# Inspection quadcopter with a thermal gimbal camera

**Who needs it and why**
- The buyer runs unattended inspection of power lines and plants for large utilities, and their contracts are repriced every year.
- A grounded aircraft costs the buyer more than a dear one. This is a premium product: flight time, picture and repair come before price.
- 30,000 a year.

**What it does**
- Hovers for 0.78 h (47 min) without accessories.
- Carries a 240 g accessory on top, held by four M3 screws on 38 × 32 mm, with a USB-C socket between them.
- Carries thermal, wide, medium and long-range cameras, a rangefinder and a night lamp.
- Aims them 55° to each side and from straight down to 30° above level. Keeps the horizon level while the aircraft rolls 45°.
- Sees obstacles all round.

**Where it lives**
- In a dock, with nobody there. With propellers turning it must fit 800 × 800 mm, 270 mm high.
- The dock charges without contact, at 26 V and 100 W. The receiver may sit at most 8 mm above the landing plate.
- IP55, from −20 to 50 °C.

**Limits**
- Ready to fly, without accessories: 2.1 kg at most.
- Battery under 160 Wh, for air travel.
- Each rotor mount stands 13 N of lift, and a 10 N knock from the side.

**Handling and repair**
- The battery changes without tools, can't go in upside down, and gives no power until it is locked in.
- A workshop can replace a broken arm or a motor and keep the hull.

**Maker**
- A maker of small electromechanical devices, with bench assembly by hand.
- Tool money is limited: left and right share a tool wherever function allows.

# The design

## What 47 minutes asks of the rotors

I budget 1.85 kg ready to fly, so each rotor lifts 1.85 × 9.81 / 4 = 4.5 N in hover. A battery under 160 Wh and 0.78 h leave at most 205 W.

A 330 mm propeller needs about 21 W of ideal power for 4.5 N. At an assumed efficiency of 60% that is 35 W at the shaft. Four of them, with 80% efficient drives and some 15 W of electronics, take about 191 W. With 254 mm propellers the same sum gives about 244 W and, even from 160 Wh, only 39 minutes, which fails. Larger ones would fit the dock, but they need longer, heavier arms.

The front hubs stand 383 mm apart and the rear ones 343 mm. The aircraft is about 712 mm wide with propellers turning, and the rear tips pass each other by about 12 mm.

## Fixed arms, with the camera under the nose

Folding arms would need somebody to open them, and would put a hinge where the bending is greatest. The dock takes the full span, so the arms are fixed. Only the blades fold, on their own pivots.

A camera under the belly is the usual place for a free view. The head is 64 mm high, and legs that clear it would lift the charging coil far beyond 8 mm. So the gimbal hangs in a bay under the nose, the belly sits low on four short feet, and the coil lies 5.4 mm above the plate. The head keeps about 14 mm off the ground at any tilt while it is level in roll.

## Arms that must carry 13 N

Each arm ends in a spigot, 13.4 × 10 mm and 31 mm long, gripped by ribs in the frame and top cover. Three screws hold it from below and one from above. At a front arm's outer screw, 13 N × 145 mm = 1.88 N m. The hollow section there has about 117 mm³, which gives 16 MPa before local peaks.

A closed hollow arm can't be moulded in one piece without a lost core. I mould a channel and a lid in PA6-GF30, without slides, and join them by an ultrasonic shear weld that runs on along the spigot. Each arm is symmetrical about its middle, so one pair of tools makes left and right. Water that enters at the motor leaves by a 2.5 mm hole near the root.

## Rotor drives

At 13 N the propeller turns at about 6,300 rpm and needs about 0.26 N m. The 2611 outrunner is rated at 0.2 N m and gives 0.35 N m at its peak, so full thrust is for bursts. Hover takes 0.09 N m. At 350 rpm/V, 6,300 rpm needs 18 V plus winding losses, from a 22.14 V pack.

Drive is direct. Two flanged 4 × 9 × 4 mm bearings carry a ground stainless shaft, and a wave washer takes out their play. Base and bell are turned aluminium. The blades are moulded nylon, in two hands because diagonal pairs turn opposite ways.

## A battery that can't be put in wrong

Six 6,768 mAh cells in series give 22.14 V and 150 Wh. Four motors at 14 A draw 56 A. Four cells in series would need 84 A for the same power, beyond the 60 A blade plug.

The pack slides in from the rear. A rib 8 mm off centre and 2.8 mm high runs in a groove of the tunnel. Upside down it meets the floor, where only 1.1 mm is free. Two foam buffers push an unlatched pack back about 3 mm. That is nearly the full reach of the signal blades, without which the pack's switch stays open.

## Keeping rain out and heat moving

The frame and battery deck are PA6-GF30, for stiffness. The covers are PC-ABS. The two plastics shrink differently, so the top cover is centred by its ribs on the arm spigots. Its screws at shoulders, arms and nose have 0.4 mm of room all round.

Sealing the whole hull would trap the heat. Instead the battery, the main board and the head are closed by themselves, while nose and belly may get wet and drain. A die-cast finned tray closes over the main board on a 3 mm gasket squeezed to 2 mm. A blower draws air in at the chin and sends it out behind the fins. The motor controller has its own heat sink between meshed side slots.

Six fisheye cameras look out, two each from nose, tail and belly, and an infrared sensor measures height. The satellite antenna stands in a tower on the back.

## Three axes for the camera

Pan, roll and tilt each have a direct 1705 motor, rated at 0.015 N m with a 0.03 N m peak. The pan axis leans 18°. About 60 g of link and yoke lie, on average, less than 35 mm behind it and pull with at most 0.06 × 9.81 × 0.035 × sin 18° = 0.006 N m. With the aircraft rolled 45° the axis stands 48° off the vertical, and the same sum gives 0.015 N m, the full rating. Friction and the leads' pull come on top, so unless weighing shows less, the link needs a counterweight or the axis a stronger motor. The tilt axis passes through the head's centre of mass, so tilting needs little more than acceleration.

The links and head shells are A380 castings, with bearing and axle seats reamed in a jig. At this volume that beats milling, and moulded plastic would creep under the pressed axles. Each axis has hard stops, at ±65° in pan, ±52° in roll, and −140° and +113° in tilt. Leads pass through hollow axles with a 4 mm bore, and the head's lead has a slack spiral, so no slip rings are needed.

Four silicone dampers carry the gimbal from a stamped plate. Two shoulder screws catch it if they tear.

## Building it and mending it

1. Wire the arms, weld them, and screw the motors on through slots under the pods.
2. Build the gimbal from its hanger down. The pan and roll axles are pressed while an anvil still reaches behind them; the head goes in last.
3. Fit power board, deck and upper boards to the frame, then the arms. Solder the motor leads.
4. Fit and plug the main board from below, then close it with tray and belly cover.
5. Hang the gimbal, fit the top cover, then propellers and battery.

The covers' leads part at plugs. To change an arm, the workshop takes off the top cover, and also the belly cover and finned tray, because the arm's antenna plugs into the main board. It then undoes the arm's screws and unsolders its motor and lamp leads. A motor comes off without opening the weld, but its lead must also be unsoldered and drawn through the arm. The battery's cells are bonded, so a worn pack is replaced whole.

## Check against the brief

- **Hover, 0.78 h:** 149.8 Wh / 191 W = 0.78 h, with the pack run flat and no landing reserve. Any reserve makes it a miss, so larger propellers on longer arms, or a pack nearer 160 Wh, must win that time before release. To be tested.
- **240 g accessory:** met. Full thrust is 52 N against 20.5 N of weight. Hover time falls to about 40 minutes. The four M3 nuts and the USB-C socket are on the nose, 104 mm ahead of the rotors' middle, which adds about 0.4 N to each front rotor.
- **Six optical units:** met.
- **Aiming range:** met with the aircraft level, by the stops above. Because the pan axis leans, 45° of aircraft roll takes up to about 51° of the roll axis's 52°, and on one side the pan stop then limits the view to about 46° from the nose. For 55° there too, the pan stops must open to about 74°; whether the buyer needs both at once is still to be asked. At full pan with 47 to 52° of roll, the yoke passes the frame by only an estimated 0.6 mm, which the dampers can take up, so the frame must be cut back there.
- **Obstacle sensing:** to be tested.
- **Dock:** met, at about 712 mm wide, 229 mm high, and 5.4 mm to the coil. Charging at 26 V and 100 W is to be tested.
- **IP55, −20 to 50 °C:** to be tested. Lithium cells mustn't be charged below about 0 °C, and the model has no heater yet; pack or dock must get one.
- **Mass:** not shown. The budget is 1.85 kg against 2.1 kg; the pieces must be added up, strengthened arms included.
- **Battery:** met for energy, at 150 Wh against 160, and for changing by hand. Two side latches, pressed by hand, release it, and the rib stops it going in upside down. That it gives no power until locked in isn't shown: whether the buffers overcome plug and seal friction is to be tested, and if they don't, they must be thicker.
- **Rotor mounts:** missed for lift; the knock is to be tested. This is the tightest margin. I expect about 65 MPa at a corner of the front arm at 13 N, and the limit for lasting load at about 12 N. Full thrust lasts seconds, but an arm that breaks drops the aircraft, so before release the front arm must be made to bear 13 N lastingly, with a margin. That adds grams, and the hover time has almost none to spare. Where the material goes is still to be worked out: the motor's lead fills the spigot from boss to side wall, so the sides can't thicken inward, and a larger spigot moves the ribs and screws that hold it. Above and below the lead 2 mm is free, so floor and roof can each grow inward by about 1 mm; whether that relieves the corner enough is open. The model still has the front arm without this strengthening. The rear arm has the same spigot and a longer lever, 13 N × 149 mm = 1.94 N m, so its peak stress must be worked out too, and the arm strengthened alike if it needs it.
- **Repair:** met, with soldering.
- **Shared tools:** met for the arms, missed for the battery's latches; the blades and, as drawn, the latches need a tool for each hand. The latches differ only in their finger tab, so each must get one both above and below its button, and one tool then makes both. Before that tool is cut, it has to be tried that the hook gives way as the battery slides in: it must yield about 1.9 mm at the frame's mouth, of the latch's 2.3 mm.
- **Price:** not costed. The bench hours for 30,000 a year are still to be worked out as well.

design.py (build123d, millimetres) builds the pieces and their assembly, and ends with product, the parts list, where each made piece names the folder of its shop programs. Its other words: bodies: what moves as one, the first standing still; joins: how the copies of a body hold; joints: a tree, each at 0 in the pose drawn; stops: copies that meet at the end of a range; springs: their two ends; cables: drawn only; order: each copy with the way it comes from, and how far; show: about six seconds of the product at work; yearly: how many are made in a year; spec: the ratings, loads, sizes and flows of such a product; drives: what moves each axis; tools: tool points with their payload; balances: it walks, flies, swims or balances. Part 1 of 4:

FILE: design.py
"""Fixed-arm inspection quadcopter with a three-axis camera gimbal. The nose points to -Y, +X is the aircraft's left."""

import math
from collections import Counter, defaultdict, namedtuple
from functools import cache

from build123d import *


# ---------------------------------------------------------------- sizes: arms and rotors
# hub: top of the motor can; heading: the arm's way in plan; seam: where it leaves its shoulder, measured from the hub;
# level: height of its middle there; rise: its slope; root, middle, tip: half width and height; fin: from, to, height.
Arm = namedtuple("Arm", "hub heading seam level rise root middle tip fin")
FRONT = Arm((191.5, -170.8, 210), -31.7, -138.5, 101, 29.7, (9.5, 20), (8.7, 18), (8, 16.3), (-96, -83.5, 18))
REAR = Arm((171.5, 170.8, 178), 44, -143, 87, 23, (11, 27.5), (9.8, 22.5), (8.5, 18.5), (-86, -73, 12))
ARMS = [(FRONT, 1), (FRONT, -1), (REAR, 1), (REAR, -1)]
SPIN = [-1, 1, 1, -1]  # +1 is anticlockwise from above
PROPELLER_ANGLE = [20, 105, 150, -20]
CANT = 5  # the motors lean inward
ARM_WALL, SPIGOT_WALL, FIN_WALL, ROOT_WALL = 1.6, 1.6, 1.05, 2.6
POD = [(7, -24, 0), (15.5, -21.5, 3), (17.3, -11.5, 0), (15.9, 0, 0), (15, 8, 0), (14, 16, 0)]  # radius, height over the seat, lift of the outer side
POD_SEAM, POD_SEAT = 12, 2
SPIGOT_L, SPIGOT_W, SPIGOT_H, SPIGOT_SCREWS = 31, 13.4, 10, (4.5, 15, 26.5)  # the screws from below, measured from the seam
CAP_SCREW, CRADLE_RIBS, CRADLE_PLAY = 20.75, (0.9, 9.75, 20.75, 30.4), 0.08  # the cover's screw into the spigot, and the ribs that gird it
WELD_STEP, ROOT_SEAL_T, LEAD_LANE = 1.2, 2, 3.7
ROOT_SEAL_HOLES = (2.6, 1.5)  # tight on the motor's lead, and on those of lamp and antenna
ARM_DRAIN_AT, ARM_DRAIN_D = 4.1, 2.5  # at the arm's lowest point, measured from the seam: what comes in at the pod runs out ahead of the root
LAMP_AT, LAMP_SHELF, LENS_W, LENS_L = 9.2, 16, 10, 16
CAN_D, CAN_H, BASE_H, BELL_WALL, BELL_TOP, BELL_EDGE, VENTS = 32, 19.5, 3.5, 0.8, 1.5, 0.6, 6
MOTOR_BOLT_R, MOTOR_WIRE_R, MOTOR_WIRE_D = 9.5, 10, 4.5
MOTOR_BOLT_ANGLES, ACCESS_D, ACCESS_L = (100, 145, 215, 260), 5.2, 1.8  # clear of the lamp, so that the screws are reached from below
TUBE_D, TUBE_TOP, PILOT_H, STATOR_Z = 11.5, 13.7, 1.2, 5.2
MOTOR_BEARING = (4, 9, 4, 10.3, 1)  # F684: bore, outside, width, flange, its thickness
BEARING_PRESS, BEARING_PLAY = 0.01, 0.02  # each seat is reamed so much under its ring; each shaft slips into its rings, and is bonded under preload
HUB_D, HUB_Z, HUB_SCREW_R, VENT_D = 13, 16.8, 4.3, 5.6
SHAFT_Z, CLIP_Z, CLIP_GROOVE = (-4.6, 22), -3.3, 0.7
PROPELLER_D, PIVOT_R, PIVOT_D, ADAPTER_T, EYE_D, EYE_T, SHIM_T = 330, 11, 5, 2.5, 11, 3.2, 0.3
WAVE_FREE, WAVE_FITTED, WAVE_T = 0.7, 0.5, 0.1  # the wave washer presses each blade with 3 to 10 N
MOTOR_PRELOAD, GIMBAL_PRELOAD = (4.1, 5.9, 0.08, 0.65), (6.1, 7.5, 0.1, 0.55)  # wave washers of about 5 N on the inner rings: bore, outside, thickness, free height
SHOULDER = SHIM_T + EYE_T + WAVE_FITTED  # the blade screw is tightened on its shoulder, so that the blade stays free to swing
BLADE_THREAD, SAFETY_THREAD = 3.8, 3.5
FOLD = (-122.5, 126.5)  # a blade folds until it meets an adapter screw
# Blade stations: radius, leading edge, trailing edge, angle, thickness
BLADE = [(14, 3.6, -3.6, 0, 2.8), (22, 4.8, -5.5, 7, 2.7), (34, 8.5, -12, 16, 2.5), (50, 11.5, -18, 20, 2.4), (70, 11.5, -18, 18, 2.2),
         (95, 10, -15.5, 15, 1.9), (120, 8, -12.5, 12, 1.6), (142, 5, -10.5, 10, 1.4), (157, 0.5, -10, 9, 1.2), (PROPELLER_D / 2, -5, -10.5, 9, 1.1)]

# ---------------------------------------------------------------- sizes: fuselage
WALL = 1.4
BELLY_Z, BELLY_SEAM, FLOOR_Z, FOOT_Z = 4, 22, 26, 1
FLOOR_TOP = FLOOR_Z + WALL
PARTING = [(-74, FRONT.level), (-43, 84.5), (22, REAR.level)]  # seam of frame and top cover: y, z


def outline(z, half, front, rear):
    """The left half of a level section of the hull, from the front to the rear."""
    side = [(half, y, z) for y in (front, front + 11, -74, -52, -14, 22, rear - 15, rear)]
    return [(12, front, z), (half - 12, front, z), *side, (half - 14, rear, z), (10, rear, z)]


# The hull's sections from the belly to the crown, left halves. Nose and shoulders grow from between sections WAIST and WAIST + 1.
HULL = [
    [(x, y, BELLY_Z) for x, y in ((9, -93), (23, -91), (31, -86), (33, -79), (34, -70), (34, -52), (34, -14), (34, 22), (33, 46), (31, 55), (22, 59), (8, 61))],
    outline(BELLY_Z, 42.5, -100.5, 68),
    outline(14, 43, -101, 68.5),
    outline(40, 43.7, -101.7, 69.2),
    [(12, -102.5, 70), (32, -102.5, 70), (44.5, -102.5, 66), (44.5, -92, 60), (44, -79, 52), (45.5, -60, 63.5), (44.5, -14, 68), (44, 16, 60), (44, 50, 50), (44.5, 70, 52), (31, 70, 66), (10, 70, 66)],
    [(12, -106, 83), (32, -107, 81), (40.5, -111, 83), (50, -100, 88.5), (50.5, -85.5, 73), (48, -71.5, 84.5), (45.5, -14, 80.5), (44, 20.5, 79.5), (50, 54, 58), (48, 69, 70.5), (31, 70, 83), (10, 70.5, 82)],
    [(12, -108, 116), (28, -110, 118), (44, -115, 112), (50, -106, 112.5), (48.5, -82, 110.5), (45.5, -60.5, 108), (46, -14.5, 90.5), (47.5, 20.5, 95.5), (44.5, 48, 92.5), (44, 73.5, 95), (31, 71.5, 94), (10, 71.5, 93)],
    [(9, -92, 117), (21, -90, 118), (30, -86, 118), (33, -80, 117), (33, -70, 115), (33, -52, 108), (32, -14, 98), (31, 22, 97), (30, 42, 96), (28, 55, 96), (20, 60, 96), (8, 62, 96)],
]
WAIST = 5
NOSE = [  # cross sections of the nose, left halves, from below to above
    [(12, -128, 88), (30, -128, 86), (39.5, -130, 86.5), (39.5, -130, 114.5), (28, -128, 118), (12, -128, 115)],
    [(12, -146, 92), (27, -150, 88), (41, -150, 89), (40, -149, 112), (28, -147, 118), (12, -146, 113)],
    [(12, -158, 93), (21, -164, 90), (40, -166, 91.5), (39, -165, 109.5), (21, -163, 111), (12, -158, 111)],
    [(12, -162, 97), (23, -170, 96.5), (34, -172, 97), (34, -171.5, 106), (23, -169, 106.5), (12, -162, 107)],
]
BAY = [(20, -145, 60.2, 62.6), (50, -145, 59.8, 62.3), (65, -145, 58.8, 61.4), (73, -138, 41, 48), (85, -127, 31.9, 32), (104, -127, 32.3, 32.4)]  # gimbal bay: z, y, half axes
SIDE_SLOTS, SIDE_SLOT, LINTEL = (-34, -14.5, 5), (17.5, 3.4), 1.3  # middles, size, and what is left under the seam
MESH, MESH_SEATS, SEAT_DRAFT = (61, 5.8, 0.2), (43.8, 41.8), 0.6  # behind the slots and behind the scoop
SEAL_GAP, SEAL_T, BULKHEAD_T, BULKHEAD_NOTCH = 0.4, 0.65, 1.1, (6, 95)
SCOOP, PORT, PORT_SIZE, SIDE_SLOPE = (-9.5, 41.2), (-54, 41), (28, 13), -6.5  # middles (y, z) on the flanks
SCOOP_SIZE, PORT_SEAT, DIMPLES = (55, 3.4), 43.4, [(-39, 28.5, 42.8), (24.5, 16.5, 42.45)]
CHIN, CHIN_HALF, GRILLE_AT = ((-100, 21), (-81, BELLY_Z)), 29.5, 12.5
GRILLE_SLOTS, GRILLE_PITCH = 11, 4.4
FEET = [(35.3, -88), (35.3, 52)]
TOWER_Y, TOWER_R, TOWER_TOP = 40, 17, 133
EYE_BARREL, EYE_BEZEL, EYE_DEPTH, EYE_FLAT = 10, 12.4, 8, 5.6
FRONT_EYE = ((31.5, -156.5, 111.6), (0.18, -0.44, 0.88))  # seat and axis
REAR_EYE = ((24, 66.3, 93.6), (0, 0.57, 0.82))
DOWN_EYES, DOWN_EYE_Z, RANGER_AT, BELLY_LAMP_Y = (19, 55), 6, (0, 55), 39
TETHER_AT, TETHER_D, TETHER_L = -12.3, 1.5, 7  # of the port covers
LIP = (11.3, 6.6, 2.1, 3.2)  # for a fingernail, over a port cover's rear end: root, width, underside, top
LAMP_CAP_D, LAMP_CAP_H, LAMP_CAP_WALL = 19.4, 5, 0.8
BUTTON_AT, TOP_PORT_AT, PAYLOAD_NUTS = (0, 4, 98.2), (0, -104, 115.8), [(19, -88), (19, -120)]
PAYLOAD_Z = 118.6

SHOULDER_SCREWS, SHOULDER_SINK = [(45, -103.3), (50, -97), (54.5, 42.5)], 3  # left side: from below, into bosses of the top cover that reach so far under the seam

# Screw places and drains, left side
PILOT_D, CLEAR_D, WELL_D, BOSS_D = 1.8, 2.5, 4.8, 4.6
COARSE_CLEAR_D, COARSE_WELL_D, BOSS_SOCKET_D = 3, 5, 5.35  # the top cover shrinks unlike the frame: its ribs centre it on the arms' spigots, and its screws and bosses have room
NOSE_SCREWS, COVER_SCREWS, COVER_POST_Z = [(35, -112), (32, -139)], [(29, -78), (29, 19)], 81
DECK_SCREWS, BELLY_SCREWS, BELLY_POST_Z = [(37.5, -38), (37.5, 48)], [(37.5, -56), (37.5, 12)], 15
TRAY_SCREWS, CABLE_DROP, DROP_D = [(37.5, -70), (37.5, -22), (37.5, 28)], (25, -68), 8
DRAINS, DRAIN_D = [(37.5, -80), (28, 62)], 4.4  # what gets in while the battery is out runs down into the belly, through one-way valves
COIL_WAY = (-DRAINS[0][0], DRAINS[0][1])  # the front right hole takes the coil's leads and their seal instead
NOSE_DRAIN = (35, -105.4)  # from the wet side of the bulkhead, back into the gimbal bay
BELLY_DRAINS = [(10, -76.5, 9, 2.4), (24, -76.5, 9, 2.4), (27, -38, 9, 2.4), (35.3, -76.6, 3, 3.6)]  # in the floor ahead of the baffle, and in the front feet: x, y, width, length

# ---------------------------------------------------------------- sizes: battery, deck, boards, cooling
PACK_HALF, PACK_Y, PACK_Z, PACK_SEAM, PACK_WALL = 32, (-62, 95), (28.5, 72.6), 45.5, 1.2
CELL, CELL_Y, CELLS, CELL_PAD_T = (59, 105, 6.1), 6.5, 6, 6  # 5.1 mm over the stack: it may swell by a tenth into the foam
STRAP, PACK_VENT = (10, 0.5), (0, -48.7)
KEY_X, KEY_W, KEY_H, KEY_Y = 8, 4.4, 2.8, (-56, 72)  # the off-centre rib that lets the battery in one way up only
MOUTH_GAP, MOUTH_SEAL_Y, RAIL_X = 0.85, (68, 70.2), 26
BUFFER, BUFFER_AT = (12, 12, 8), (14, -66.8, 63)  # foam that holds the battery against its hooks, and pushes it out 3 mm if they haven't caught
LATCH_Y, LATCH_H, LATCH_X, LATCH_TRAVEL, HOOK_Y, HOOK_H, HOOK_X = (73, 90), 16, 43, 2.3, (63, 67.6), 10, 34.7
LATCH_BAR, LATCH_STOP, LATCH_STEM, LATCH_GUIDE = (29.25, 30.65), 26.85, 2.8, 7  # the stem's far seat lies 24 mm from the button's window
SPRING_D, SPRING_WIRE, SPRING_FREE = 5.5, 0.6, 19
SPRING_FITTED = LATCH_X - PACK_WALL - LATCH_STOP
PLUG_HALF, PLUG_Z, POWER_BLADE, SIGNAL_BLADE = 12, 39, 6, 3.2  # the signal blades mate last, so that a battery that isn't latched can't be switched on
DECK_Z, DECK_Y, DECK_LEGS = 72.9, (-83, 62), [(-62, -29), (36, 60)]
DECK_TOP = DECK_Z + WALL
TRAY_HALF, TRAY_Y, TRAY_Z, TRAY_WALL, GASKET_T, GASKET_GAP = 32.5, (-76, 34), 17.5, 1.5, 3, 2
FAN_TAP = 3.6  # blind M2 threads, so that no hole passes the tray's wall
BAFFLE_Y, BELLY_RUN = -34, (28.5, 15)  # the wall between the fan's inlet and outlet, and where leads pass it: x, z
FINS, FIN_PITCH, FIN_Y, FIN_Z = 11, 4.4, (-32, 28), 9.2
FAN_SIZE, FAN_H, FAN_Y, FAN_EAR = 35, 7, -52.5, 14
GROMMET_AT, GROMMET_D = (23.5, -64), 7
COIL_D, COIL_Y = 46, -3
PROCESSOR_AT, PROCESSOR_SIZE, PAD_T = (0, 12), (19, 19, 1.4), 1
IMU_AT = (0, -74)
LINE_PLUG, COVER_PLUG_AT, BELLY_PLUG_AT = (6, 20, 5), (29.6, -42), (28.5, -15)  # where the leads of the two covers part from the hull's

MOUNT_D, MOUNT_NECK = 7, 3.4  # rubber mounts of the satellite board

# size: width, length, thickness; corner: radius; holes: x, y; at: its place; flipped: parts hang down; sockets: where leads plug in
Board = namedtuple("Board", "size corner holes hole_d at flipped sockets")
MAIN_LEADS = ["radio 1", "motors", "power", "", "gimbal", "radio 2", "radio 3", "fan", "button", "imu", "lamp", "radio 4",
              "eye 1", "eye 3", "eye 5", "eye 6", "eye 4", "eye 2", "port 1", "port 3", "ranger", "satellite", "", "port 2"]
MAIN = Board((60, 90, 1.6), 4, [(x, y) for x in (-26, 26) for y in (-17.5, 41)], 2.2, (0, -15, 24.2), True,
             {name: (9.4 * (k % 6 - 2.5), 8 * (k // 6) - 40 + 6 * (k > 17)) for k, name in enumerate(MAIN_LEADS) if name})
ESC = Board((52, 74, 1.6), 3, [(x, y) for x in (-22.5, 22.5) for y in (-33.5, 33.5)], CLEAR_D, (0, -25, 82.1), True,
            dict(power=(0, -33.5), signal=(-13, -32.5), gimbal=(13, -32.5), **{f"{kind} {k + 1}": (-side * x, math.copysign(y, arm.hub[1])) for kind, x, y in (("phases", 23.3, 18), ("lamp", 22.4, 3.2)) for k, (arm, side) in enumerate(ARMS)}))
POWER = Board((42, 18, 1.6), 2, [(-17, -4), (17, -4)], CLEAR_D, (0, -71.8, 33.4), False, dict(poles=(0, 5), motors=(0, -5), main=(16.5, 4.5), coil=(-16.5, 4.5)))
GIMBAL = Board((44, 24, 1.6), 2, [(-18.5, 8), (18.5, 8)], CLEAR_D, (0, -77, 84.3), False, dict(main=(4.6, 8.3), supply=(-4.6, 8.3), pan=(-3.6, -9), head=(4.4, -9), roll=(12.4, -9), tilt=(-10.8, -9)))
SATELLITE = Board((40, 38, 1.6), 3, [(x, y) for x in (-16, 16) for y in (-15, 15)], MOUNT_NECK, (0, TOWER_Y, 82.6), True, dict(main=(0, -14.5), beacon=(0, 15.3)))
PACK = Board((54, 36, 1.2), 2, [], 0, (0, -51.3, 48.5), False, dict(cells=(0, 13.5), poles=(0, -9.5)))
# The camera board hangs behind the optics carrier, with its sockets toward the rear
CAMERA = Board((28, 34, 1.2), 2, [(-0.8, 13), (-7.3, -13)], 1.8, (-1, 0, -13.5), True,
               dict(lead=(8.5, -6.5), thermal=(8, 13.5), medium=(-9, 13.5), tele=(8.5, 4), wide=(-8.5, -2), ranger=(8, -13.5), lamp=(-0.5, -13.5)))
LAMP = Board((11, 16, 0.8), 3, [], 0, None, False, dict(lead=(0, 0)))
ENCODER = Board((21.8, 21.8, 0.8), 10.9, [(0, 0)], 5, None, True, dict(lead=(-6.2, 0), stator=(-9.2, 0)))
CELL_TAB_X, POWER_LEAD_X, PLUG_POLES, POLE_HOLE = 17.5, 3.5, (-9.5, -6.5, -1.7, 1.7, 6.5, 9.5), 1.6

# ---------------------------------------------------------------- sizes: gimbal and head
HEAD_CENTRE, PAN_LEAN, PAN_RANGE, ROLL_RANGE = (0, -148, 48), 18, 65, 52
TILT_AT = (0.9, 1.6)  # the tilt axis passes through the head's mass centre: so far over and ahead of the middle of its shell
PAN_FACE, ROLL_FACE, TILT_FACE, JOINT_GAP = 47.1, 45.1, 28.8, 0.9  # from the head's centre to each motor cup
CUP_D, CUP_H, CUP_FLOOR, CUP_TUBE, CUP_LEDGE, CAP_T = 24.4, 12.2, 1.4, 6.6, 10, 1
GIMBAL_BEARING = (6, 10, 3, 11.2, 0.6)  # MF106
CUP_BORE = GIMBAL_BEARING[1] - BEARING_PRESS
AXLE_SEAT, AXLE_PRESS, AXLE_BORE, AXLE_MOUTH, AXLE_END = 5.2, 5.23, 4, 0.4, -4.7
ROTOR_D, MAGNET_BORE, ROTOR_Z = 19.6, 17.4, (2.2, 7.6, 8, 8.6)  # magnets from, underside, step, top
TILT_RANGE, STOP_R, STOP_W, STOP_GAP = (-140, 113), (6, 8.2), 1.6, 0.27  # lugs in the gap behind the idler hub
LINER = (3.65, 3.95)  # bore and outside of the sleeve in each axle that a lead passes
TRIM_WASHER = (13, 20, 2)  # two in the idler hub balance the tilt motor
YOKE_PATH, YOKE_W, YOKE_H = [(38.3, 8), (38.3, 22.5), (21.6, 39.2)], 5.2, 11
PAN_OUTER, PAN_INNER, PAN_DISC_D, PAN_RIM = [(23.7, 40.6), (40.4, 29.6), (53.5, 11)], [(22.5, 33.6), (34, 24.4), (ROLL_FACE, 11)], 26, 3.8
DAMPERS, EAR_AT, EAR_T, DAMPER_NECK, DAMPER_HEAD = [(x, y) for x in (-16, 16) for y in (-16, 18)], 6.4, 1.6, 4.6, 7.2
PLATE_Z, PLATE_T, PLATE_HOLE = 105, 1.2, 29
SAFETY_X, SAFETY_SHOULDER, SAFETY_HOLE = 20, (3, 8.5), 6.4  # two screws whose heads stand 2 mm over the plate, and catch the gimbal
# The head is drawn looking along +Z. Sections: z, half width, half height, corner cut across and up.
HEAD_FRONT = [(8.5, 28, 30.5, 8, 9.5), (12, 27.6, 30.2, 8, 9.5), (22, 23.4, 27.6, 4.6, 5.4)]
HEAD_REAR = [(8.5, 28, 30.5, 8, 9.5), (-8, 27.6, 30.1, 8, 9.5), (-24, 19, 21, 6, 7)]
HEAD_WALL, FACE_BACK, CHIN_BACK, HEAD_FINS, HEAD_FIN_PITCH = 1.4, 18.5, 16.3, 8, 4.1
HEAD_TAP, POST_TAP = 4.4, 3.6  # M1.6 threads
HEAD_SPIGOT_D, HEAD_SOCKET_D, HEAD_CLEAR_D = 3.5, 3.8, 2  # four spigots set the face on the rear shell; the screws pass ISO 273 coarse holes
HEAD_SCREWS, CARRIER_SCREWS, CARRIER_Z, CARRIER_T = [(x, y) for x in (-23.3, 23.3) for y in (-13, 13)], [(-0.2, 22), (6.3, -22), (-18.6, -3), (16.4, -12.4)], -10, 1.5
THERMAL, MEDIUM, TELE, WIDE, RANGEFINDER, NIGHT_LAMP = (-12.4, 18), (12, 18), (-7, -3), (15.3, -2.3), (-8.8, -19.8), (15.3, -20)
THERMAL_POCKET = [(-20, 22.5), (-17.5, 25.6), (-4.4, 25.6), (-1.9, 10.6), (-19.6, 6.6)]
MEDIUM_WINDOW = ([(-2.8, 26), (18.3, 26), (21.9, 21.6), (21.9, 8.8), (0.2, 8.8)], [(1.6, 24), (17.2, 24), (19.4, 21.3), (19.4, 11.8), (3.6, 11.8)])
TELE_WINDOW = ([(-19, 5.2), (-1.2, 9.2), (3.6, -12.9), (-17.8, -12.9)], [(-17, 3.2), (-1.7, 6.8), (2.4, -11.8), (-16, -11.8)])
RANGE_WINDOW = ([(-21.4, -15.2), (4.4, -15.2), (4.4, -25.2), (-18, -25.2), (-21.4, -21.2)], [(-20.4, -16), (2.6, -16), (2.6, -24.2), (-17.4, -24.2), (-20.4, -20.7)])
BEZEL_D, BEZEL_TOP, WIDE_GLASS_Z, GLASS_T = 20, 28, 24.5, 0.7

# ---------------------------------------------------------------- shapes that many pieces use
CUT, KEEP = Mode.SUBTRACT, Mode.INTERSECT
ON_FLOOR = (Align.CENTER, Align.CENTER, Align.MIN)
FLANK = Plane.YZ  # sketches across it are (y, z), and it looks toward +X


def tan(degrees):
    return math.tan(math.radians(degrees))


def both(points):
    """The points and their mirror images on the right side."""
    return [(side * p[0], *p[1:]) for p in points for side in (1, -1)]


def pair(*shapes):
    return [*shapes, *(s.mirror(Plane.YZ) for s in shapes)]


def facing(point, axis):
    return Location(Plane(point, z_dir=axis))


def block(x0, x1, y0, y1, z0, z1):
    return Solid.make_box(x1 - x0, y1 - y0, z1 - z0, Plane((x0, y0, z0)))


def pin(x, y, root, tip, d, draft=0.0):
    """An upright round, d across at its tip, that widens toward its root."""
    at, length = Plane((x, y, tip), x_dir=(3, 2, 0), z_dir=(0, 0, root - tip)), abs(root - tip)
    return Solid.make_cone(d / 2, d / 2 + length * tan(draft), length, at) if draft else Solid.make_cylinder(d / 2, length, at)


def flat(points, corner=0.0, at=Plane.XY):
    face = Face(Wire.make_polygon([(*p, 0) for p in points]))
    return at * (face.fillet_2d(corner, face.vertices()) if corner else face)


def rounded(x, y, z, w, l, corner):
    return flat([(x + a * w / 2, y + b * l / 2) for a, b in ((-1, -1), (1, -1), (1, 1), (-1, 1))], corner, Plane.XY.offset(z))


def ruled(*faces):
    return Solid.make_loft([f.outer_wire() for f in faces], ruled=True)


def pad(x, y, root, tip, w, l, corner=0.0, draft=1.0):
    """An upright bar with round corners, w by l at its tip, that widens toward its root."""
    grow = abs(root - tip) * tan(draft)
    return ruled(rounded(x, y, tip, w, l, corner), rounded(x, y, root, w + 2 * grow, l + 2 * grow, corner and corner + grow))


def across(profile, x0, x1):
    """A profile (y, z), drawn out from x0 to x1."""
    face = FLANK.offset(x0) * profile if isinstance(profile, Face) else flat(profile, at=FLANK.offset(x0))
    return Solid.extrude(face, (x1 - x0, 0, 0))


def turned(profile):
    """A profile (r, z), turned about Z."""
    return Solid.revolve(flat(profile, at=Plane.XZ), 360, Axis.Z)


def well(x, y, seat, mouth, coarse=False):
    """The sunk hole of a screw whose head bears at the height seat."""
    way = math.copysign(1, seat - mouth)
    well_d, clear_d = (COARSE_WELL_D, COARSE_CLEAR_D) if coarse else (WELL_D, CLEAR_D)
    return [pin(x, y, mouth, seat, well_d, 0.6), pin(x, y, seat - way, seat + 2.9 * way, clear_d)]


def well_wall(x, y, top, mouth):
    return pin(x, y, mouth, top, WELL_D + 2.4, 0.6)


def pilot(x, y, mouth, end):
    """The cored hole that a thread-forming screw cuts into."""
    return pin(x, y, mouth, end, PILOT_D - 0.08, 0.5)


def blind_thread(x, y, mouth, way, depth, size=1.6, spare=3):
    """Drilled so many spare pitches deeper than it is tapped."""
    pitch = {1.6: 0.35, 2: 0.4}[size]
    r, core, end = size / 2, (size - pitch) / 2, depth + spare * pitch
    return Pos(x, y, mouth) * turned([(radius, way * z) for radius, z in ((0, -0.5), (r, -0.5), (r, depth), (core, depth), (core, end), (0, end + core * tan(31)))])


def band(loops):
    """The four-sided panels between closed sections."""
    return [(a[i - 1], a[i], b[i], b[i - 1]) for a, b in zip(loops, loops[1:]) for i in range(len(a))]


def lid(loop):
    return [(loop[i], loop[i + 1], loop[-2 - i], loop[-1 - i]) for i in range(len(loop) // 2 - 1)]


def trunk(loops):
    return band(loops) + lid(loops[-1]) + [p[::-1] for p in lid(loops[0])]


def branch(panels, low, high, sections):
    """Opens the panels between the rows low and high, and grows a limb from there through its sections."""
    root = [*low, *high[::-1]]
    return [p for p in panels if not set(p) <= set(root)] + band([root, *sections]) + lid(sections[-1])


def smooth(panels, wall=0.0):
    """A branching spline loft: one bicubic patch for each panel, so that limbs blend into their trunk. With wall: the room inside."""
    meeting = Counter(v for p in panels for v in p)
    inner = {(p, k): (Vector(p[k]) * meeting[p[k]] + (Vector(p[k - 1]) + Vector(p[k - 3])) * 2 + Vector(p[k - 2])) / (meeting[p[k]] + 5) for p in panels for k in range(4)}

    def patches():
        near = defaultdict(list)
        for (p, k), pole in inner.items():
            for key in (p[k], (p[k], p[k - 1]), (p[k], p[k - 3])):
                near[key].append(pole)
        at = {key: sum(poles, Vector()) / len(poles) for key, poles in near.items()}
        for p in panels:
            a, b, c, d = p
            yield Face.make_bezier_surface([[at[a], at[a, d], at[d, a], at[d]], [at[a, b], inner[p, 0], inner[p, 3], at[d, c]],
                                            [at[b, a], inner[p, 1], inner[p, 2], at[c, d]], [at[b], at[b, c], at[c, b], at[c]]])

    if wall:
        for p, face in zip(panels, list(patches())):
            for k, (u, v) in enumerate(((1, 1), (2, 1), (2, 2), (1, 2))):
                inner[p, k] -= face.normal_at(u / 3, v / 3) * wall
    return Solid(Shell(patches()))


# ---------------------------------------------------------------- arms: X runs outward, the hub stands over the origin
def arm_place(arm, side):
    return Location((side * arm.hub[0], arm.hub[1], 0), (0, 0, arm.heading if side > 0 else 180 - arm.heading))


def lane_side(arm, side):
    """To which side of the arm's middle the motor's lead runs."""
    return side * math.copysign(1, -arm.hub[1])


def motor_seat(arm):
    return Pos(0, 0, arm.hub[2]) * Rot(0, -CANT, 0) * Pos(0, 0, -CAN_H)


def seat_z(arm):
    return arm.hub[2] - CAN_H


def arm_middle(arm, s):
    return arm.level + (s - arm.seam) * tan(arm.rise)


def arm_section(arm, s, half, high):
    z = arm_middle(arm, s)
    return [(s, y, z - high / 2) for y in (-half, 0, half)] + [(s, y, z + high / 2) for y in (half, 0, -half)]


def root_sections(arm):
    """What the arm and its shoulder share on both sides of their seam."""
    return lambda *steps: [arm_section(arm, arm.seam + step, *arm.root) for step in steps]


@cache
def arm_skin(arm, wall=0.0):
    turns = [math.radians(135 + 45 * k) for k in range(8)]
    rings = [[(1.108 * r * math.cos(a) + (CAN_H - z) * tan(CANT), 1.108 * r * math.sin(a), seat_z(arm) + z + (1.108 * r * tan(CANT) + lift) * math.cos(a)) for a in turns] for r, z, lift in POD]
    beam = [arm_section(arm, -23, arm.tip[0] + 0.3, arm.tip[1] + 0.5), arm_section(arm, -36, *arm.tip), arm_section(arm, -85, *arm.middle), *root_sections(arm)(7, 1, -5, -11)]
    return smooth(branch(trunk(rings), rings[1][:3], rings[2][:3], [s[2::-1] + s[:2:-1] for s in beam]), wall)


def under_arm_seam(arm, lift=0.0):
    """All that lies under the seam between an arm's channel and its lid."""
    top = seat_z(arm) - POD_SEAM
    knee = arm.seam + (top - arm.level) / tan(arm.rise)
    profile = [(-220, arm.level), (arm.seam, arm.level), (knee, top), (60, top), (60, 20), (-220, 20)]
    return Solid.extrude(flat([(s, z + lift) for s, z in profile], at=Plane.XZ.offset(-60)), (0, -120, 0))


@cache
def lid_side(arm):
    """What belongs to the lid: the inner half of its wall steps up into the channel, as the tongue of a shear weld that runs on along the spigot."""
    with BuildPart() as side:
        add(arm_room(arm, 0.5))
        add(under_arm_seam(arm, WELD_STEP), mode=KEEP)
        add(block(arm.seam - SPIGOT_L + 2, 60, -40, 40, 0, 300), mode=KEEP)
        add(under_arm_seam(arm))
    return side.part


def spigot_section(arm, wall=0.0, play=0.0):
    w, h, bevel = SPIGOT_W / 2 - wall + play, SPIGOT_H / 2 - wall, 2.2 - 0.6 * wall
    half = [(w - bevel - 0.1, -h), (w - 0.1, bevel - h), (w, 0), (w - 0.1, h - bevel), (w - bevel - 0.1, h)]
    return [(y, arm.level + z) for y, z in half + [(-y, z) for y, z in half[::-1]]]


def spigot(arm, wall=0.0):
    """The root that lies in the shoulder, or the room in it."""
    return across(spigot_section(arm, wall), arm.seam - SPIGOT_L - wall, arm.seam + 0.7 + wall * ROOT_WALL / SPIGOT_WALL)


def fin(arm, wall=0.0):
    """The antenna fin, with its top parallel to the arm."""
    start, end, height = arm.fin
    s, length = (start + end) / 2, end - start
    crown = arm_middle(arm, s) + arm.middle[1] / 2
    sections = []
    for rise, l, w in ((-5, length + 1, 5.6), (height - 1.2 - wall, length - 3.6, 4.5), (height - wall, length - 5, 3.4 + wall)):
        slope = Plane((s, 0, crown + rise), x_dir=(1, 0, tan(arm.rise)), z_dir=(-tan(arm.rise), 0, 1))
        sections.append(slope * rounded(0, 0, 0, (l - 2 * wall) / math.cos(math.radians(arm.rise)), w - 2 * wall, (w - 2 * wall) * 0.42))
    return ruled(*sections)


def past_root(arm, gap):
    """What lies inboard of the arm's end wall, which has draft both ways from the seam."""
    s, lean = arm.seam + gap, 40 * tan(0.6)
    return Solid.extrude(flat([(-200, arm.level - 40), (s + lean, arm.level - 40), (s, arm.level), (s + lean, arm.level + 40), (-200, arm.level + 40)], at=Plane.XZ.offset(-30)), (0, -60, 0))


def arm_room(arm, share=1.0):
    """What lies inside the arm, past that share of its walls."""
    with BuildPart() as room:
        add([arm_skin(arm, share * ARM_WALL), fin(arm, share * FIN_WALL)])
        add([past_root(arm, share * ROOT_WALL), motor_seat(arm) * block(-30, 30, -30, 30, -share * POD_SEAT, 40)], mode=CUT)
        add(spigot(arm, share * SPIGOT_WALL))
    return room.part


@cache
def arm_shell(arm):
    """The hollow arm before it is parted."""
    with BuildPart() as shell:
        add([arm_skin(arm), fin(arm)])
        add([past_root(arm, 0.05), motor_seat(arm) * block(-30, 30, -30, 30, 0, 40)], mode=CUT)
        add(spigot(arm))
        add(arm_room(arm), mode=CUT)
    return shell.part


def motor_bolts():
    return [(MOTOR_BOLT_R * math.cos(a), MOTOR_BOLT_R * math.sin(a)) for a in map(math.radians, MOTOR_BOLT_ANGLES)]


def arm_channel(arm):
    low, high = arm.level - SPIGOT_H / 2 + SPIGOT_WALL, arm.level + SPIGOT_H / 2
    with BuildPart() as channel:
        add(arm_shell(arm))
        add(lid_side(arm), mode=CUT)
        add([pin(arm.seam - s, 0, high - 0.6, low, BOSS_D - 0.2, 0.7) for s in (*SPIGOT_SCREWS, CAP_SCREW)])
        add([*(pilot(arm.seam - s, 0, low - 0.1, high - 0.9) for s in SPIGOT_SCREWS), pilot(arm.seam - CAP_SCREW, 0, high + 0.1, low + 0.9)], mode=CUT)
        for (x, y), d in [((0, 0), TUBE_D + 0.3), ((-MOTOR_WIRE_R, 0), MOTOR_WIRE_D), *((bolt, 3) for bolt in motor_bolts())]:
            hole = (motor_seat(arm) * Pos(x, y, -POD_SEAT / 2)).position
            add(pin(hole.X, hole.Y, hole.Z - 1.8, hole.Z + 2, d), mode=CUT)
    return channel.part


def lens_pocket(arm):
    shelf = seat_z(arm) - LAMP_SHELF
    return pad(LAMP_AT, 0, shelf - 12, shelf + 0.1, LENS_W + 0.1, LENS_L + 0.1, 3.55, 0.6)


def screw_ways(arm):
    """Slots in the pod's underside, along which the motor's screws and their key go in; they also drain the pod."""
    middles = [(motor_seat(arm) * Pos(x, y, -LAMP_SHELF - 1)).position for x, y in motor_bolts()]
    return [pad(at.X, at.Y, seat_z(arm) - 40, seat_z(arm) - POD_SEAM - 0.9, ACCESS_D + ACCESS_L / 2, ACCESS_D, ACCESS_D / 2 - 0.1, 0.6) for at in middles]


def arm_lid(arm):
    shelf = seat_z(arm) - LAMP_SHELF
    with BuildPart() as collar:
        add(pad(LAMP_AT, 0, shelf - 12, shelf, LENS_W + 2.3, LENS_L + 2.3, 4.7))
        add(arm_skin(arm, ARM_WALL / 2), mode=KEEP)
    with BuildPart() as arm_lid:
        add(arm_shell(arm))
        add(lid_side(arm), mode=KEEP)
        add(collar.part)
        add([lens_pocket(arm), *screw_ways(arm)], mode=CUT)
        add([pin(arm.seam - s, 0, arm.level - SPIGOT_H, arm.level, CLEAR_D) for s in SPIGOT_SCREWS], mode=CUT)
        add(pin(arm.seam + ARM_DRAIN_AT, 0, arm.level - arm.root[1], arm.level, ARM_DRAIN_D), mode=CUT)
    return arm_lid.part


def make_front_arm():
    return arm_channel(FRONT)


def make_front_arm_lid():
    return arm_lid(FRONT)


def make_rear_arm():
    return arm_channel(REAR)


def make_rear_arm_lid():
    return arm_lid(REAR)


def make_root_seal():
    """Shuts the spigot's end round the motor's lead, and round those of lamp and antenna."""
    with BuildPart() as seal:
        with BuildSketch():
            RectangleRounded(SPIGOT_W + 0.6, SPIGOT_H - 0.4, 1.5)
            for lane, d in zip((LEAD_LANE, -LEAD_LANE), ROOT_SEAL_HOLES):
                with Locations((lane, 0)):
                    Circle(d / 2, mode=CUT)
        extrude(amount=ROOT_SEAL_T)
    return seal.part


def make_pod_lens():
    """A clear wedge under the pod; its rim lies at z = 0."""
    with BuildPart() as lens:
        add(ruled(rounded(0, 0, 0, LENS_W, LENS_L, 3.5), rounded(0, 0, -3.6, LENS_W - 0.08, LENS_L - 0.08, 3.46), rounded(-2.8, 0, -10, 3.8, LENS_L - 4, 1.6)))
        add(ruled(rounded(0, 0, 0.1, LENS_W - 2.2, LENS_L - 2.2, 2.4), rounded(0, 0, -3.2, LENS_W - 2.3, LENS_L - 2.3, 2.35), rounded(-2.7, 0, -8.8, 1.8, LENS_L - 6, 0.7)), mode=CUT)
    return lens.part


# ---------------------------------------------------------------- rotor motors: Z along the shaft, the seat at z = 0
def base_profile():
    """From the pilot's end round the outside to the top of the bearing tube: r, z."""
    tube, rim = TUBE_D / 2, CAN_D / 2 - 0.3
    return [(tube - 0.3, -PILOT_H), (tube, 0.3 - PILOT_H), (tube, 0), (rim, 0), (rim, BASE_H - 0.3), (rim - 0.3, BASE_H), (6.7, BASE_H), (6.7, STATOR_Z), (tube, STATOR_Z),
            (tube, TUBE_TOP - 0.3), (tube - 0.3, TUBE_TOP)]


def make_motor_base():
    bore = (MOTOR_BEARING[1] - BEARING_PRESS) / 2
    with BuildPart() as base:
        with BuildSketch(Plane.XZ):
            Polygon(*base_profile(), (bore, TUBE_TOP), (bore, -PILOT_H), align=None)
        revolve(axis=Axis.Z)
        with Locations(*motor_bolts()):
            Cylinder(2.5 / 2, BASE_H, align=ON_FLOOR, mode=CUT)  # M2.5
        with Locations((-MOTOR_WIRE_R, 0)):
            Cylinder(MOTOR_WIRE_D / 2, BASE_H, align=ON_FLOOR, mode=CUT)
    return base.part


def bell_inside():
    """From the hub's nose along the inside to the skirt's edge: r, z."""
    land, wall, roof = TUBE_TOP + MOTOR_BEARING[4], CAN_D / 2 - BELL_WALL, CAN_H - BELL_TOP
    return [(2.8, land), (2.8, HUB_Z), (HUB_D / 2, HUB_Z), (HUB_D / 2, roof), (wall, roof), (wall, BASE_H + 0.5)]


def make_motor_bell():
    r = CAN_D / 2
    with BuildPart() as bell:
        with BuildSketch(Plane.XZ):
            Polygon((2, bell_inside()[0][1]), *bell_inside(), (r, BASE_H + 0.5), (r, CAN_H - BELL_EDGE), (r - BELL_EDGE, CAN_H), (2, CAN_H), align=None)
        revolve(axis=Axis.Z)
        with Locations((0, 0, CAN_H)):
            with PolarLocations(PIVOT_R, VENTS):
                Hole(VENT_D / 2, BELL_TOP)
            with PolarLocations(HUB_SCREW_R, 2, 90):
                Hole(2 / 2, CAN_H - HUB_Z)  # M2
    return bell.part


def shaft_profile():
    """A slip fit in the bearings, 0.03 tight in the bell, and a DIN 6799 groove: r, z."""
    low, high = SHAFT_Z
    step, run, press = TUBE_TOP + MOTOR_BEARING[4], (MOTOR_BEARING[0] - BEARING_PLAY) / 2, 2.015
    return [(run - 0.3, low), (run, low + 0.3), (run, CLIP_Z), (1.6, CLIP_Z), (1.6, CLIP_Z + CLIP_GROOVE), (run, CLIP_Z + CLIP_GROOVE), (run, step), (press, step), (press, high - 0.4), (press - 0.4, high)]


def make_motor_shaft():
    with BuildPart() as shaft:
        with BuildSketch(Plane.XZ):
            Polygon((0, SHAFT_Z[0]), *shaft_profile(), (0, SHAFT_Z[1]), align=None)
        revolve(axis=Axis.Z)
    return shaft.part


def make_propeller_adapter(cast=False):
    """Its two dogs reach into vents of the bell and carry the blade screws."""
    with BuildPart() as adapter:
        with BuildSketch():
            with Locations((-PIVOT_R, 0), (PIVOT_R, 0)):
                Circle(4.6)
            Circle(7.6)
            Polygon((-PIVOT_R, -4.4), (0, -7.2), (PIVOT_R, -4.4), (PIVOT_R, 4.4), (0, 7.2), (-PIVOT_R, 4.4), align=None)
        extrude(amount=ADAPTER_T)
        add([pin(x, 0, 0.1, 0.1 - BELL_TOP, VENT_D - 0.2, 2) for x in (-PIVOT_R, PIVOT_R)])
        add(pin(0, 0, -1, ADAPTER_T + 1, 4.1, 1), mode=CUT)
        if not cast:
            with PolarLocations(PIVOT_R, 2):
                Hole(3 / 2)  # M3
            with PolarLocations(HUB_SCREW_R, 2, 90):
                Hole(2.2 / 2)
    return adapter.part


def blade_point(station, along, side=0):
    """A point of a blade section: along runs from -1 at the trailing edge to 1, side is 1 on top and 0 on the camber line."""
    radius, lead, trail, angle, thick = station
    y, bulge = (lead + trail + along * (lead - trail)) / 2, max(1 - along * along, 0)
    camber = 0.03 * (lead - trail) * bulge * min(angle / 9, 1)
    return Vector(radius - PIVOT_R, y, y * tan(angle) + camber + side * thick / 2 * bulge ** 0.42 * (1 + 0.15 * along))


@cache
def blade():
    """The anticlockwise blade, with its pivot at the origin."""
    turns = [math.radians(90 + 22.5 * k) for k in range(16)]
    sections = [Wire(Edge.make_spline([blade_point(s, math.cos(a), math.copysign(1, math.sin(a))) for a in turns], periodic=True, parameters=list(range(17)))) for s in BLADE]
    with BuildPart() as blade:
        add(Solid.make_loft(sections))
        add(turned([(0, -EYE_T / 2), (EYE_D / 2 - 0.1, -EYE_T / 2), (EYE_D / 2, 0), (EYE_D / 2 - 0.1, EYE_T / 2), (0, EYE_T / 2)]).rotate(Axis.Z, 180))
        Hole((PIVOT_D + 0.15) / 2)
    return blade.part


def make_blade_ccw():
    return blade()


def make_blade_cw():
    with BuildPart() as mirrored:
        add(blade().mirror(Plane.XZ))
    return mirrored.part


# ---------------------------------------------------------------- fuselage, drawn in the product's frame
@cache
def hull(wall=0.0):
    flip = lambda points: [(-x, y, z) for x, y, z in points]
    low, high = HULL[WAIST : WAIST + 2]
    panels = trunk([half + flip(half)[::-1] for half in HULL])
    panels = branch(panels, flip(low[2::-1]) + low[:3], flip(high[2::-1]) + high[:3], [flip(s[2::-1]) + s + flip(s[:2:-1]) for s in NOSE])
    for arm, k in ((FRONT, 3), (REAR, 7)):
        shoulder = [[tuple((arm_place(arm, 1) * Pos(p)).position) for p in s] for s in root_sections(arm)(-5, 1, 7, 13)]
        panels = branch(panels, low[k : k + 3], high[k : k + 3], shoulder)
        panels = branch(panels, flip(low[k : k + 3])[::-1], flip(high[k : k + 3])[::-1], [flip(s[2::-1] + s[:2:-1]) for s in shoulder])
    return smooth(panels, wall)


def under_parting(bottom=-60, lift=0.0):
    line = [(-240, PARTING[0][1]), *PARTING, (140, PARTING[-1][1])]
    return across([(y, z + lift) for y, z in line] + [(140, bottom), (-240, bottom)], -140, 140)


def past_seams():
    """What lies outboard of the shoulders' end walls, which have draft both ways from the seam."""
    profile = [(-0.05 - 30 * tan(0.6), -30), (-0.05, 0), (-0.05 - 30 * tan(0.6), 30), (40, 30), (40, -30)]
    return [arm_place(arm, side) * Pos(arm.seam, 0, arm.level) * Solid.extrude(flat(profile, at=Plane.XZ.offset(-20)), (0, -40, 0)) for arm, side in ARMS]


def arm_screws():
    """Where each arm's screws stand, and the height of the spigot's underside."""
    return [tuple((arm_place(arm, side) * Pos(arm.seam - s, 0, arm.level - SPIGOT_H / 2)).position) for arm, side in ARMS for s in SPIGOT_SCREWS]


def cap_screws():
    """Where the top cover is screwed to each arm, and the height of the spigot's top."""
    return [tuple((arm_place(arm, side) * Pos(arm.seam - CAP_SCREW, 0, arm.level + SPIGOT_H / 2)).position) for arm, side in ARMS]


def shoulder_screws():
    """Their places, and the height at which the cover's boss stands on the frame."""
    return [(x, y, (FRONT if y < 0 else REAR).level - SHOULDER_SINK) for x, y in both(SHOULDER_SCREWS)]

def cradle_ribs(way):
    """Ribs across each shoulder, from the seam down into the frame (way -1) or up into the cover (way 1)."""
    ribs = []
    for arm, side in ARMS:
        tip, root = (arm.level + SEAL_GAP + 0.2, 125) if way > 0 else (arm.level - 0.2, FLOOR_Z)
        walls = [pad(arm.seam - s, 0, root, tip, 1, 30 if way > 0 else 33, 0, 0.55) for s in CRADLE_RIBS[1:]]
        walls.append(pad(arm.seam - CRADLE_RIBS[0] + 1.5, 0, root, tip, 4, 30, 0, 0.55))
        if way < 0:  # the spine that ties the screws' wells to the flank
            walls.append(pad(arm.seam - SPIGOT_L / 2 - 2, 0, root, arm.level - SPIGOT_H / 2 - 0.5, SPIGOT_L + 3, 1, 0, 0.55))
        ribs += [arm_place(arm, side) * wall for wall in walls]
    return ribs


def sockets():
    """The room that the ribs of frame and cover leave for each spigot: snug at the sides, and clamping above and below."""
    return [arm_place(arm, side) * across(spigot_section(arm, play=CRADLE_PLAY), arm.seam - SPIGOT_L - 1, arm.seam + 1) for arm, side in ARMS]


def bulkhead(root, tip):
    """The two wings of the wall that parts the wet nose from the dry hull, from the gimbal bay's lining to the shoulders."""
    x, y = SHOULDER_SCREWS[0]
    return pair(pad(x - 12.5, y, root, tip, 21, BULKHEAD_T, 0, 0.55))


def bulkhead_arc():
    """In the top cover, over the rear of the gimbal bay's lining."""
    (_, y, r, _), low, high = BAY[-1], FRONT.level + SEAL_GAP, 122
    grow = (high - low) * tan(0.55)
    with BuildPart() as wall:
        add(Pos(0, y) * turned([(r, low), (r + BULKHEAD_T, low), (r + BULKHEAD_T + grow, high), (r - grow, high)]))
        add(pad(0, SHOULDER_SCREWS[0][1] + 9.6, high + 1, low - 1, 80, 20, 0, 0.55), mode=KEEP)
    return wall.part


def gimbal_bay(wall=0.0):
    """The hollow that the gimbal swings in, up through the nose; with wall, the outside of its lining."""
    grow = lambda z: wall if z < 100 else wall - 0.6 * bool(wall)
    rings = [Wire(Edge.make_ellipse(b + grow(z), a + grow(z), Plane((0, y, z + 0.7 * wall * (50 < z < 100)), x_dir=(0, -1, 0)))) for z, y, a, b in BAY]
    return Solid.make_loft(rings, ruled=True).cut(across([(-220, FLOOR_TOP - 3), (-80, FLOOR_TOP + 0.6), (-80, 0), (-220, 0)], -70, 70)) if not wall else Solid.make_loft(rings, ruled=True)


def on_flank(middle, x=0.0):
    """A plane on the left flank that looks outward, with its X along the slanted scoop."""
    return Location(FLANK.offset(x)) * Pos(*middle) * Rot(0, 0, SIDE_SLOPE)


def dimple(y, z, floor):
    return Location(FLANK) * pad(y, z, floor + 3, floor, 4.4, 8, 2.1, 20)


def flank_openings():
    """Slots, scoop, port and dimple of the left flank."""
    port = [on_flank(PORT) * pad(0, 0, 48, PORT_SEAT, PORT_SIZE[0] + 0.3, PORT_SIZE[1] + 0.3, 2.6, 3), on_flank(PORT) * pad(-1, 0, 48, 40, 17, 8, 2), on_flank(PORT) * pin(TETHER_AT, 0, 48, 41, TETHER_D + 0.1, 1)]
    slots = [under_seam(y) * pad(0, 0, 53, 43, *SIDE_SLOT, 0.8) for y in SIDE_SLOTS]
    return [on_flank(SCOOP) * pad(0, 0, 48, 41, *SCOOP_SIZE, 1.5), *port, *slots, dimple(*DIMPLES[0])]


def under_seam(y, x=0.0):
    """A plane that looks out of the left flank at the middle of an air slot, with its X along the seam."""
    (y0, z0), (y1, z1) = PARTING[1:]
    slope = (z1 - z0) / (y1 - y0)
    return Location(FLANK.offset(x)) * Pos(y, z0 + (y - y0) * slope - LINTEL - SIDE_SLOT[1] / 2) * Rot(0, 0, math.degrees(math.atan(slope)))


def mesh_seats():
    """Flats inside the left flank, behind the slots and behind the scoop: their middle, and their top."""
    return [(under_seam(SIDE_SLOTS[1]), MESH_SEATS[0], REAR.level + 1), (on_flank(SCOOP), MESH_SEATS[1], 49)]


def mesh_places():
    places = []
    for at, x, top in mesh_seats():
        middle, along = at.position + Vector(x - (top - at.position.Z) * tan(SEAT_DRAFT), 0, 0), Plane(at).x_dir
        for side in (1, -1):
            inward = Vector(-side, 0, tan(SEAT_DRAFT))
            places.append(Location(Plane((side * middle.X, middle.Y, middle.Z), x_dir=along + Vector(side * along.Z * tan(SEAT_DRAFT), 0, 0), z_dir=inward)))
    return places


def make_vent_mesh():
    """Water-repellent woven mesh with an adhesive rim: it passes the cooling air and keeps out spray and dust."""
    return sheet_pad(*MESH)


def mouth_outline(front, rear, grow, draft):
    """Round the battery and its key, from y = front to rear: so much larger than they are at the front, and widening aft."""
    low, high = PACK_Z
    return [Location(Plane.XZ) * pad(x, (z0 + z1) / 2, -rear, -front, w + 2 * grow, z1 - z0 + 2 * grow, corner, draft)
            for x, w, z0, z1, corner in ((0, 2 * PACK_HALF - 0.2, low, high, 2.2 + grow), (KEY_X, KEY_W, high - 3, high + KEY_H, 1))]


def battery_mouth():
    return fused(*mouth_outline(66, 76, MOUTH_GAP, 1))


def skirt_room(top, bottom):
    return pad(0, -16.25, bottom, top, 83.2, 166.7, 6.3)


@cache
def make_frame():
    """The tub that carries everything, with the shoulders' undersides and the ring of the nose."""
    power_posts = [(x + POWER.at[0], y + POWER.at[1]) for x, y in POWER.holes]
    with BuildPart() as room:
        add(hull(WALL))
        add([block(-60, 60, -120, 90, 0, FLOOR_TOP), gimbal_bay(WALL)], mode=CUT)
        add([well_wall(x, y, z, 50) for x, y, z in arm_screws()] + [well_wall(x, y, z + SHOULDER_SINK + 1, 60) for x, y, z in shoulder_screws()]
            + [pin(x, y, 76, PLATE_Z, BOSS_D, 0.7) for x, y in both(NOSE_SCREWS)] + cradle_ribs(-1) + bulkhead(60, FRONT.level + 1)
            + pair(*(pad(x + 5, at.position.Y, FLOOR_Z, top, 10, MESH[0] + 2, 0, SEAT_DRAFT) for at, x, top in mesh_seats())), mode=CUT)
    with BuildPart() as frame:
        add(hull())
        add(under_parting(BELLY_SEAM), mode=KEEP)
        add(past_seams(), mode=CUT)
        add(room.part, mode=CUT)
        add([gimbal_bay(), skirt_room(FLOOR_Z, BELLY_SEAM - 1), *sockets()], mode=CUT)
        add([pin(x, y, PARTING[0][1] - 0.5, PLATE_Z, BOSS_D - 0.1, 0.7) for x, y in both(NOSE_SCREWS)]
            + [pad(x, 2.5, FLOOR_TOP - 0.5, PACK_Z[0], 1.2, 127, 0.5) for x in (-RAIL_X, RAIL_X)]  # battery rails
            + [pin(x, y, FLOOR_Z + 0.5, z, 5.7, 1) for x, y in board_holes(MAIN) for z in (MAIN.at[2], PACK_Z[0] - 0.1)]
            + [pad(x, PACK_Y[0] - 6.87, FLOOR_TOP - 0.5, POWER.at[2], 1.2, 14, 0.4, 0.8) for x in (-14.4, 14.4)]  # the battery's stops, under the power board
            + [pin(x, y, FLOOR_TOP - 0.5, POWER.at[2], BOSS_D, 1) for x, y in power_posts]
            + [pin(x, y, FLOOR_TOP - 0.5, FLOOR_Z + 8, BOSS_D, 1) for x, y in both(TRAY_SCREWS)]
            + [pin(x, y, FLOOR_Z + 0.5, FLOOR_TOP - 7, BOSS_D, 1) for x, y in both(DECK_SCREWS)]
            + [pin(x, y, FLOOR_Z + 0.5, BELLY_POST_Z, BOSS_D - 0.2, 0.7) for x, y in both(BELLY_SCREWS)])
        add(pair(*flank_openings(), pin(*NOSE_DRAIN, 78, 64, 2, 1)) + [battery_mouth(), pad(0, -94, 103, BULKHEAD_NOTCH[1], BULKHEAD_NOTCH[0], 8, 1, 2)], mode=CUT)
        add([pin(x, y, FLOOR_TOP + 0.1, FLOOR_Z - 0.1, d) for places, d in (([CABLE_DROP], DROP_D), (DRAINS, DRAIN_D)) for x, y in both(places)], mode=CUT)
        add([cut for x, y, z in arm_screws() for cut in well(x, y, z - WALL, 50)]
            + [cut for x, y, z in shoulder_screws() for cut in (*well(x, y, z - WALL, 50, coarse=True), pin(x, y, z + SHOULDER_SINK + 1, z, BOSS_SOCKET_D, 0.6))]
            + [pin(x, y, MAIN.at[2] - 0.1, MAIN.at[2] + 3.4, 3) for x, y in board_holes(MAIN)], mode=CUT)
        add([pilot(x, y, POWER.at[2] + 0.1, FLOOR_TOP) for x, y in power_posts]
            + [pilot(x, y, PLATE_Z + 0.1, 87 if y > -120 else 91) for x, y in both(NOSE_SCREWS)]
            + [pilot(x, y, FLOOR_Z - 0.1, FLOOR_Z + 7) for x, y in both(TRAY_SCREWS)]
            + [pilot(x, y, FLOOR_TOP + 0.1, FLOOR_TOP - 6) for x, y in both(DECK_SCREWS)]
            + [pilot(x, y, BELLY_POST_Z - 0.1, FLOOR_Z - 1.5) for x, y in both(BELLY_SCREWS)], mode=CUT)
    return frame.part


def seam_seals():
    """The four beads of sealant that are laid on the frame's rim, and cure before the cover goes on: nose, right, left, tail."""
    line = [(-240, PARTING[0][1]), *PARTING, (140, PARTING[-1][1])]
    height = lambda y: next(z0 + (z1 - z0) * (y - y0) / (y1 - y0) for (y0, z0), (y1, z1) in zip(line, line[1:]) if y <= y1)
    rim = [face for face in make_frame().faces().filter_by(GeomType.PLANE) if all(abs(v.Z - height(v.Y)) < 0.01 for v in face.vertices())]
    beads = sorted(fused(*(Solid.extrude(face, (0, 0, SEAL_T)) for face in rim)).solids(), key=lambda bead: bead.volume)[-4:]  # none on the bosses
    return [fused(bead) for bead in sorted(beads, key=lambda bead: bead.center().Y + bead.center().X / 10)]


def make_bulkhead_seal():
    """Fills the bulkhead's notch round the leads from the nose, which are laid in through a slit."""
    with BuildPart() as seal:
        with BuildSketch():
            RectangleRounded(BULKHEAD_NOTCH[0] + 1.4, FRONT.level - BULKHEAD_NOTCH[1] + 1.4, 0.8)
            Circle(3.4 / 2, mode=CUT)
        extrude(amount=3)
    return seal.part


def tower(wall=0.0):
    """The radome of the satellite antenna, which flares into the back."""
    r, top = TOWER_R - wall, TOWER_TOP - wall
    with BuildPart() as tower:
        with BuildSketch(Plane.XZ):
            with BuildLine():
                Polyline((r - 3.8 + wall, top), (0, top), (0, 92), (r + 7, 92), (r + 7, 94.5 - wall))
                Spline((r + 7, 94.5 - wall), (r + 0.4, 105 - wall), tangents=[(-1, 0.5), (-0.04, 1)])
                Line((r + 0.4, 105 - wall), (r - 0.7, TOWER_TOP - 3))
                TangentArc((r - 0.7, TOWER_TOP - 3), (r - 3.8 + wall, top), tangent=(-0.04, 1))
            make_face()
        revolve(axis=Axis.Z)
    return Pos(0, TOWER_Y) * Rot(0, 0, 20) * tower.part


def top_eyes():
    """X lies level and looks inboard, toward the flat that clocks each camera."""
    eyes = [((side * x, y, z), Vector(side * a, b, c), side) for (x, y, z), (a, b, c) in (FRONT_EYE, REAR_EYE) for side in (1, -1)]
    return [Location(Plane(at, x_dir=axis.cross(Vector(0, 0, -side * axis.Y)), z_dir=axis)) for at, axis, side in eyes]


def eye_flat(at):
    """What is left standing in a camera's pocket, beside the flat of its bezel."""
    return at * Solid.extrude(flat([(EYE_FLAT + 0.03, -1), (EYE_FLAT + 0.5, 12), (10, 12), (10, -1)], at=Plane.XZ.offset(-10)), (0, -20, 0))


def eye_pad(at, d, depth, rise):
    """An upright round whose slanted end, d across, lies so deep under a vision camera's seat."""
    end = at * Pos(0, 0, -depth)
    return Solid.make_loft([end * Wire.make_circle(d / 2), Pos(0, 0, rise) * end * Wire.make_circle(d / 2 + abs(rise) * tan(3))], ruled=True)


def top_port(wall=0.0):
    x, y, z = TOP_PORT_AT
    return pad(x, y, 125, z - wall, PORT_SIZE[0] + 0.3 + 1.7 * wall, PORT_SIZE[1] + 0.3 + 1.7 * wall, 2.6 + 0.8 * wall, 2)


def make_top_cover(moulded=False):
    """Nose, back, shoulders and tower in one shell. Port, button."""
    x, y, z = TOP_PORT_AT
    with BuildPart() as room:
        add([hull(WALL), tower(WALL)])
        add([well_wall(x, y, COVER_POST_Z - 1, 125) for x, y in both(COVER_SCREWS)]
            + [well_wall(x, y, PLATE_Z + PLATE_T, 125) for x, y in both(NOSE_SCREWS)]
            + [pin(x, y, 125, PAYLOAD_Z - 6.4, 7, 1) for x, y in both(PAYLOAD_NUTS)]
            + [well_wall(x, y, z, 125) for x, y, z in cap_screws()] + [pin(x, y, 125, z, BOSS_D, 0.7) for x, y, z in shoulder_screws()]
            + [*cradle_ribs(1), *bulkhead(125, FRONT.level), bulkhead_arc()]
            + [top_port(WALL), *(eye_pad(at, EYE_BEZEL + 2.4, WALL, 8) for at in top_eyes())], mode=CUT)
    with BuildPart() as cover:
        add([hull(), tower()])
        add([eye_pad(at, EYE_BEZEL + 1, 0, -4) for at in top_eyes()]
            + [pin(x, y, PAYLOAD_Z - 3, PAYLOAD_Z, 7, 15) for x, y in both(PAYLOAD_NUTS)] + [pin(*BUTTON_AT[:2], BUTTON_AT[2] - 2, BUTTON_AT[2], 13, 20)])
        add(room.part, mode=CUT)
        add([under_parting(lift=SEAL_GAP), *past_seams(), *sockets()], mode=CUT)
        add([pin(x, y, FRONT.level + 1 if y < 0 else REAR.level + 1, COVER_POST_Z - 1, WELL_D + 2.3, 0.6) for x, y in both(COVER_SCREWS)]
            + [pin(x, y, z + SHOULDER_SINK + 1, z, BOSS_D - 0.05, 0.7) for x, y, z in shoulder_screws()])
        add([cut for x, y in both(COVER_SCREWS) for cut in (*well(x, y, COVER_POST_Z + WALL, 125), pin(x, y, COVER_POST_Z - 2, COVER_POST_Z, BOSS_D + 0.2, 5))]
            + [cut for x, y in both(NOSE_SCREWS) for cut in well(x, y, PLATE_Z + PLATE_T + WALL, 125, coarse=True)]
            + [cut for x, y, z in cap_screws() for cut in well(x, y, z + WALL, 125, coarse=True)] + [pilot(x, y, z - 0.1, z + 7.1) for x, y, z in shoulder_screws()]
            + [pin(x, y, PAYLOAD_Z + 1, PAYLOAD_Z - 5.2, 4) for x, y in both(PAYLOAD_NUTS)], mode=CUT)
        add([eye_pad(at, EYE_BEZEL + 0.4, 0, 6).cut(eye_flat(at)) for at in top_eyes()]
            + [top_port(), pad(x + 1, y, z + 1, z - 3, 17, 8, 2), pin(x - TETHER_AT, y, z + 1, z - 3, TETHER_D + 0.1, 1)]
            + [pin(*BUTTON_AT[:2], BUTTON_AT[2] - 5, BUTTON_AT[2] + 2, 9.1), pin(0, TOWER_Y, TOWER_TOP - 3, TOWER_TOP + 1, 13.2)], mode=CUT)
        if not moulded:
            add([at * pin(0, 0, 1, -EYE_DEPTH, EYE_BARREL + 0.1) for at in top_eyes()], mode=CUT)
    return cover.part
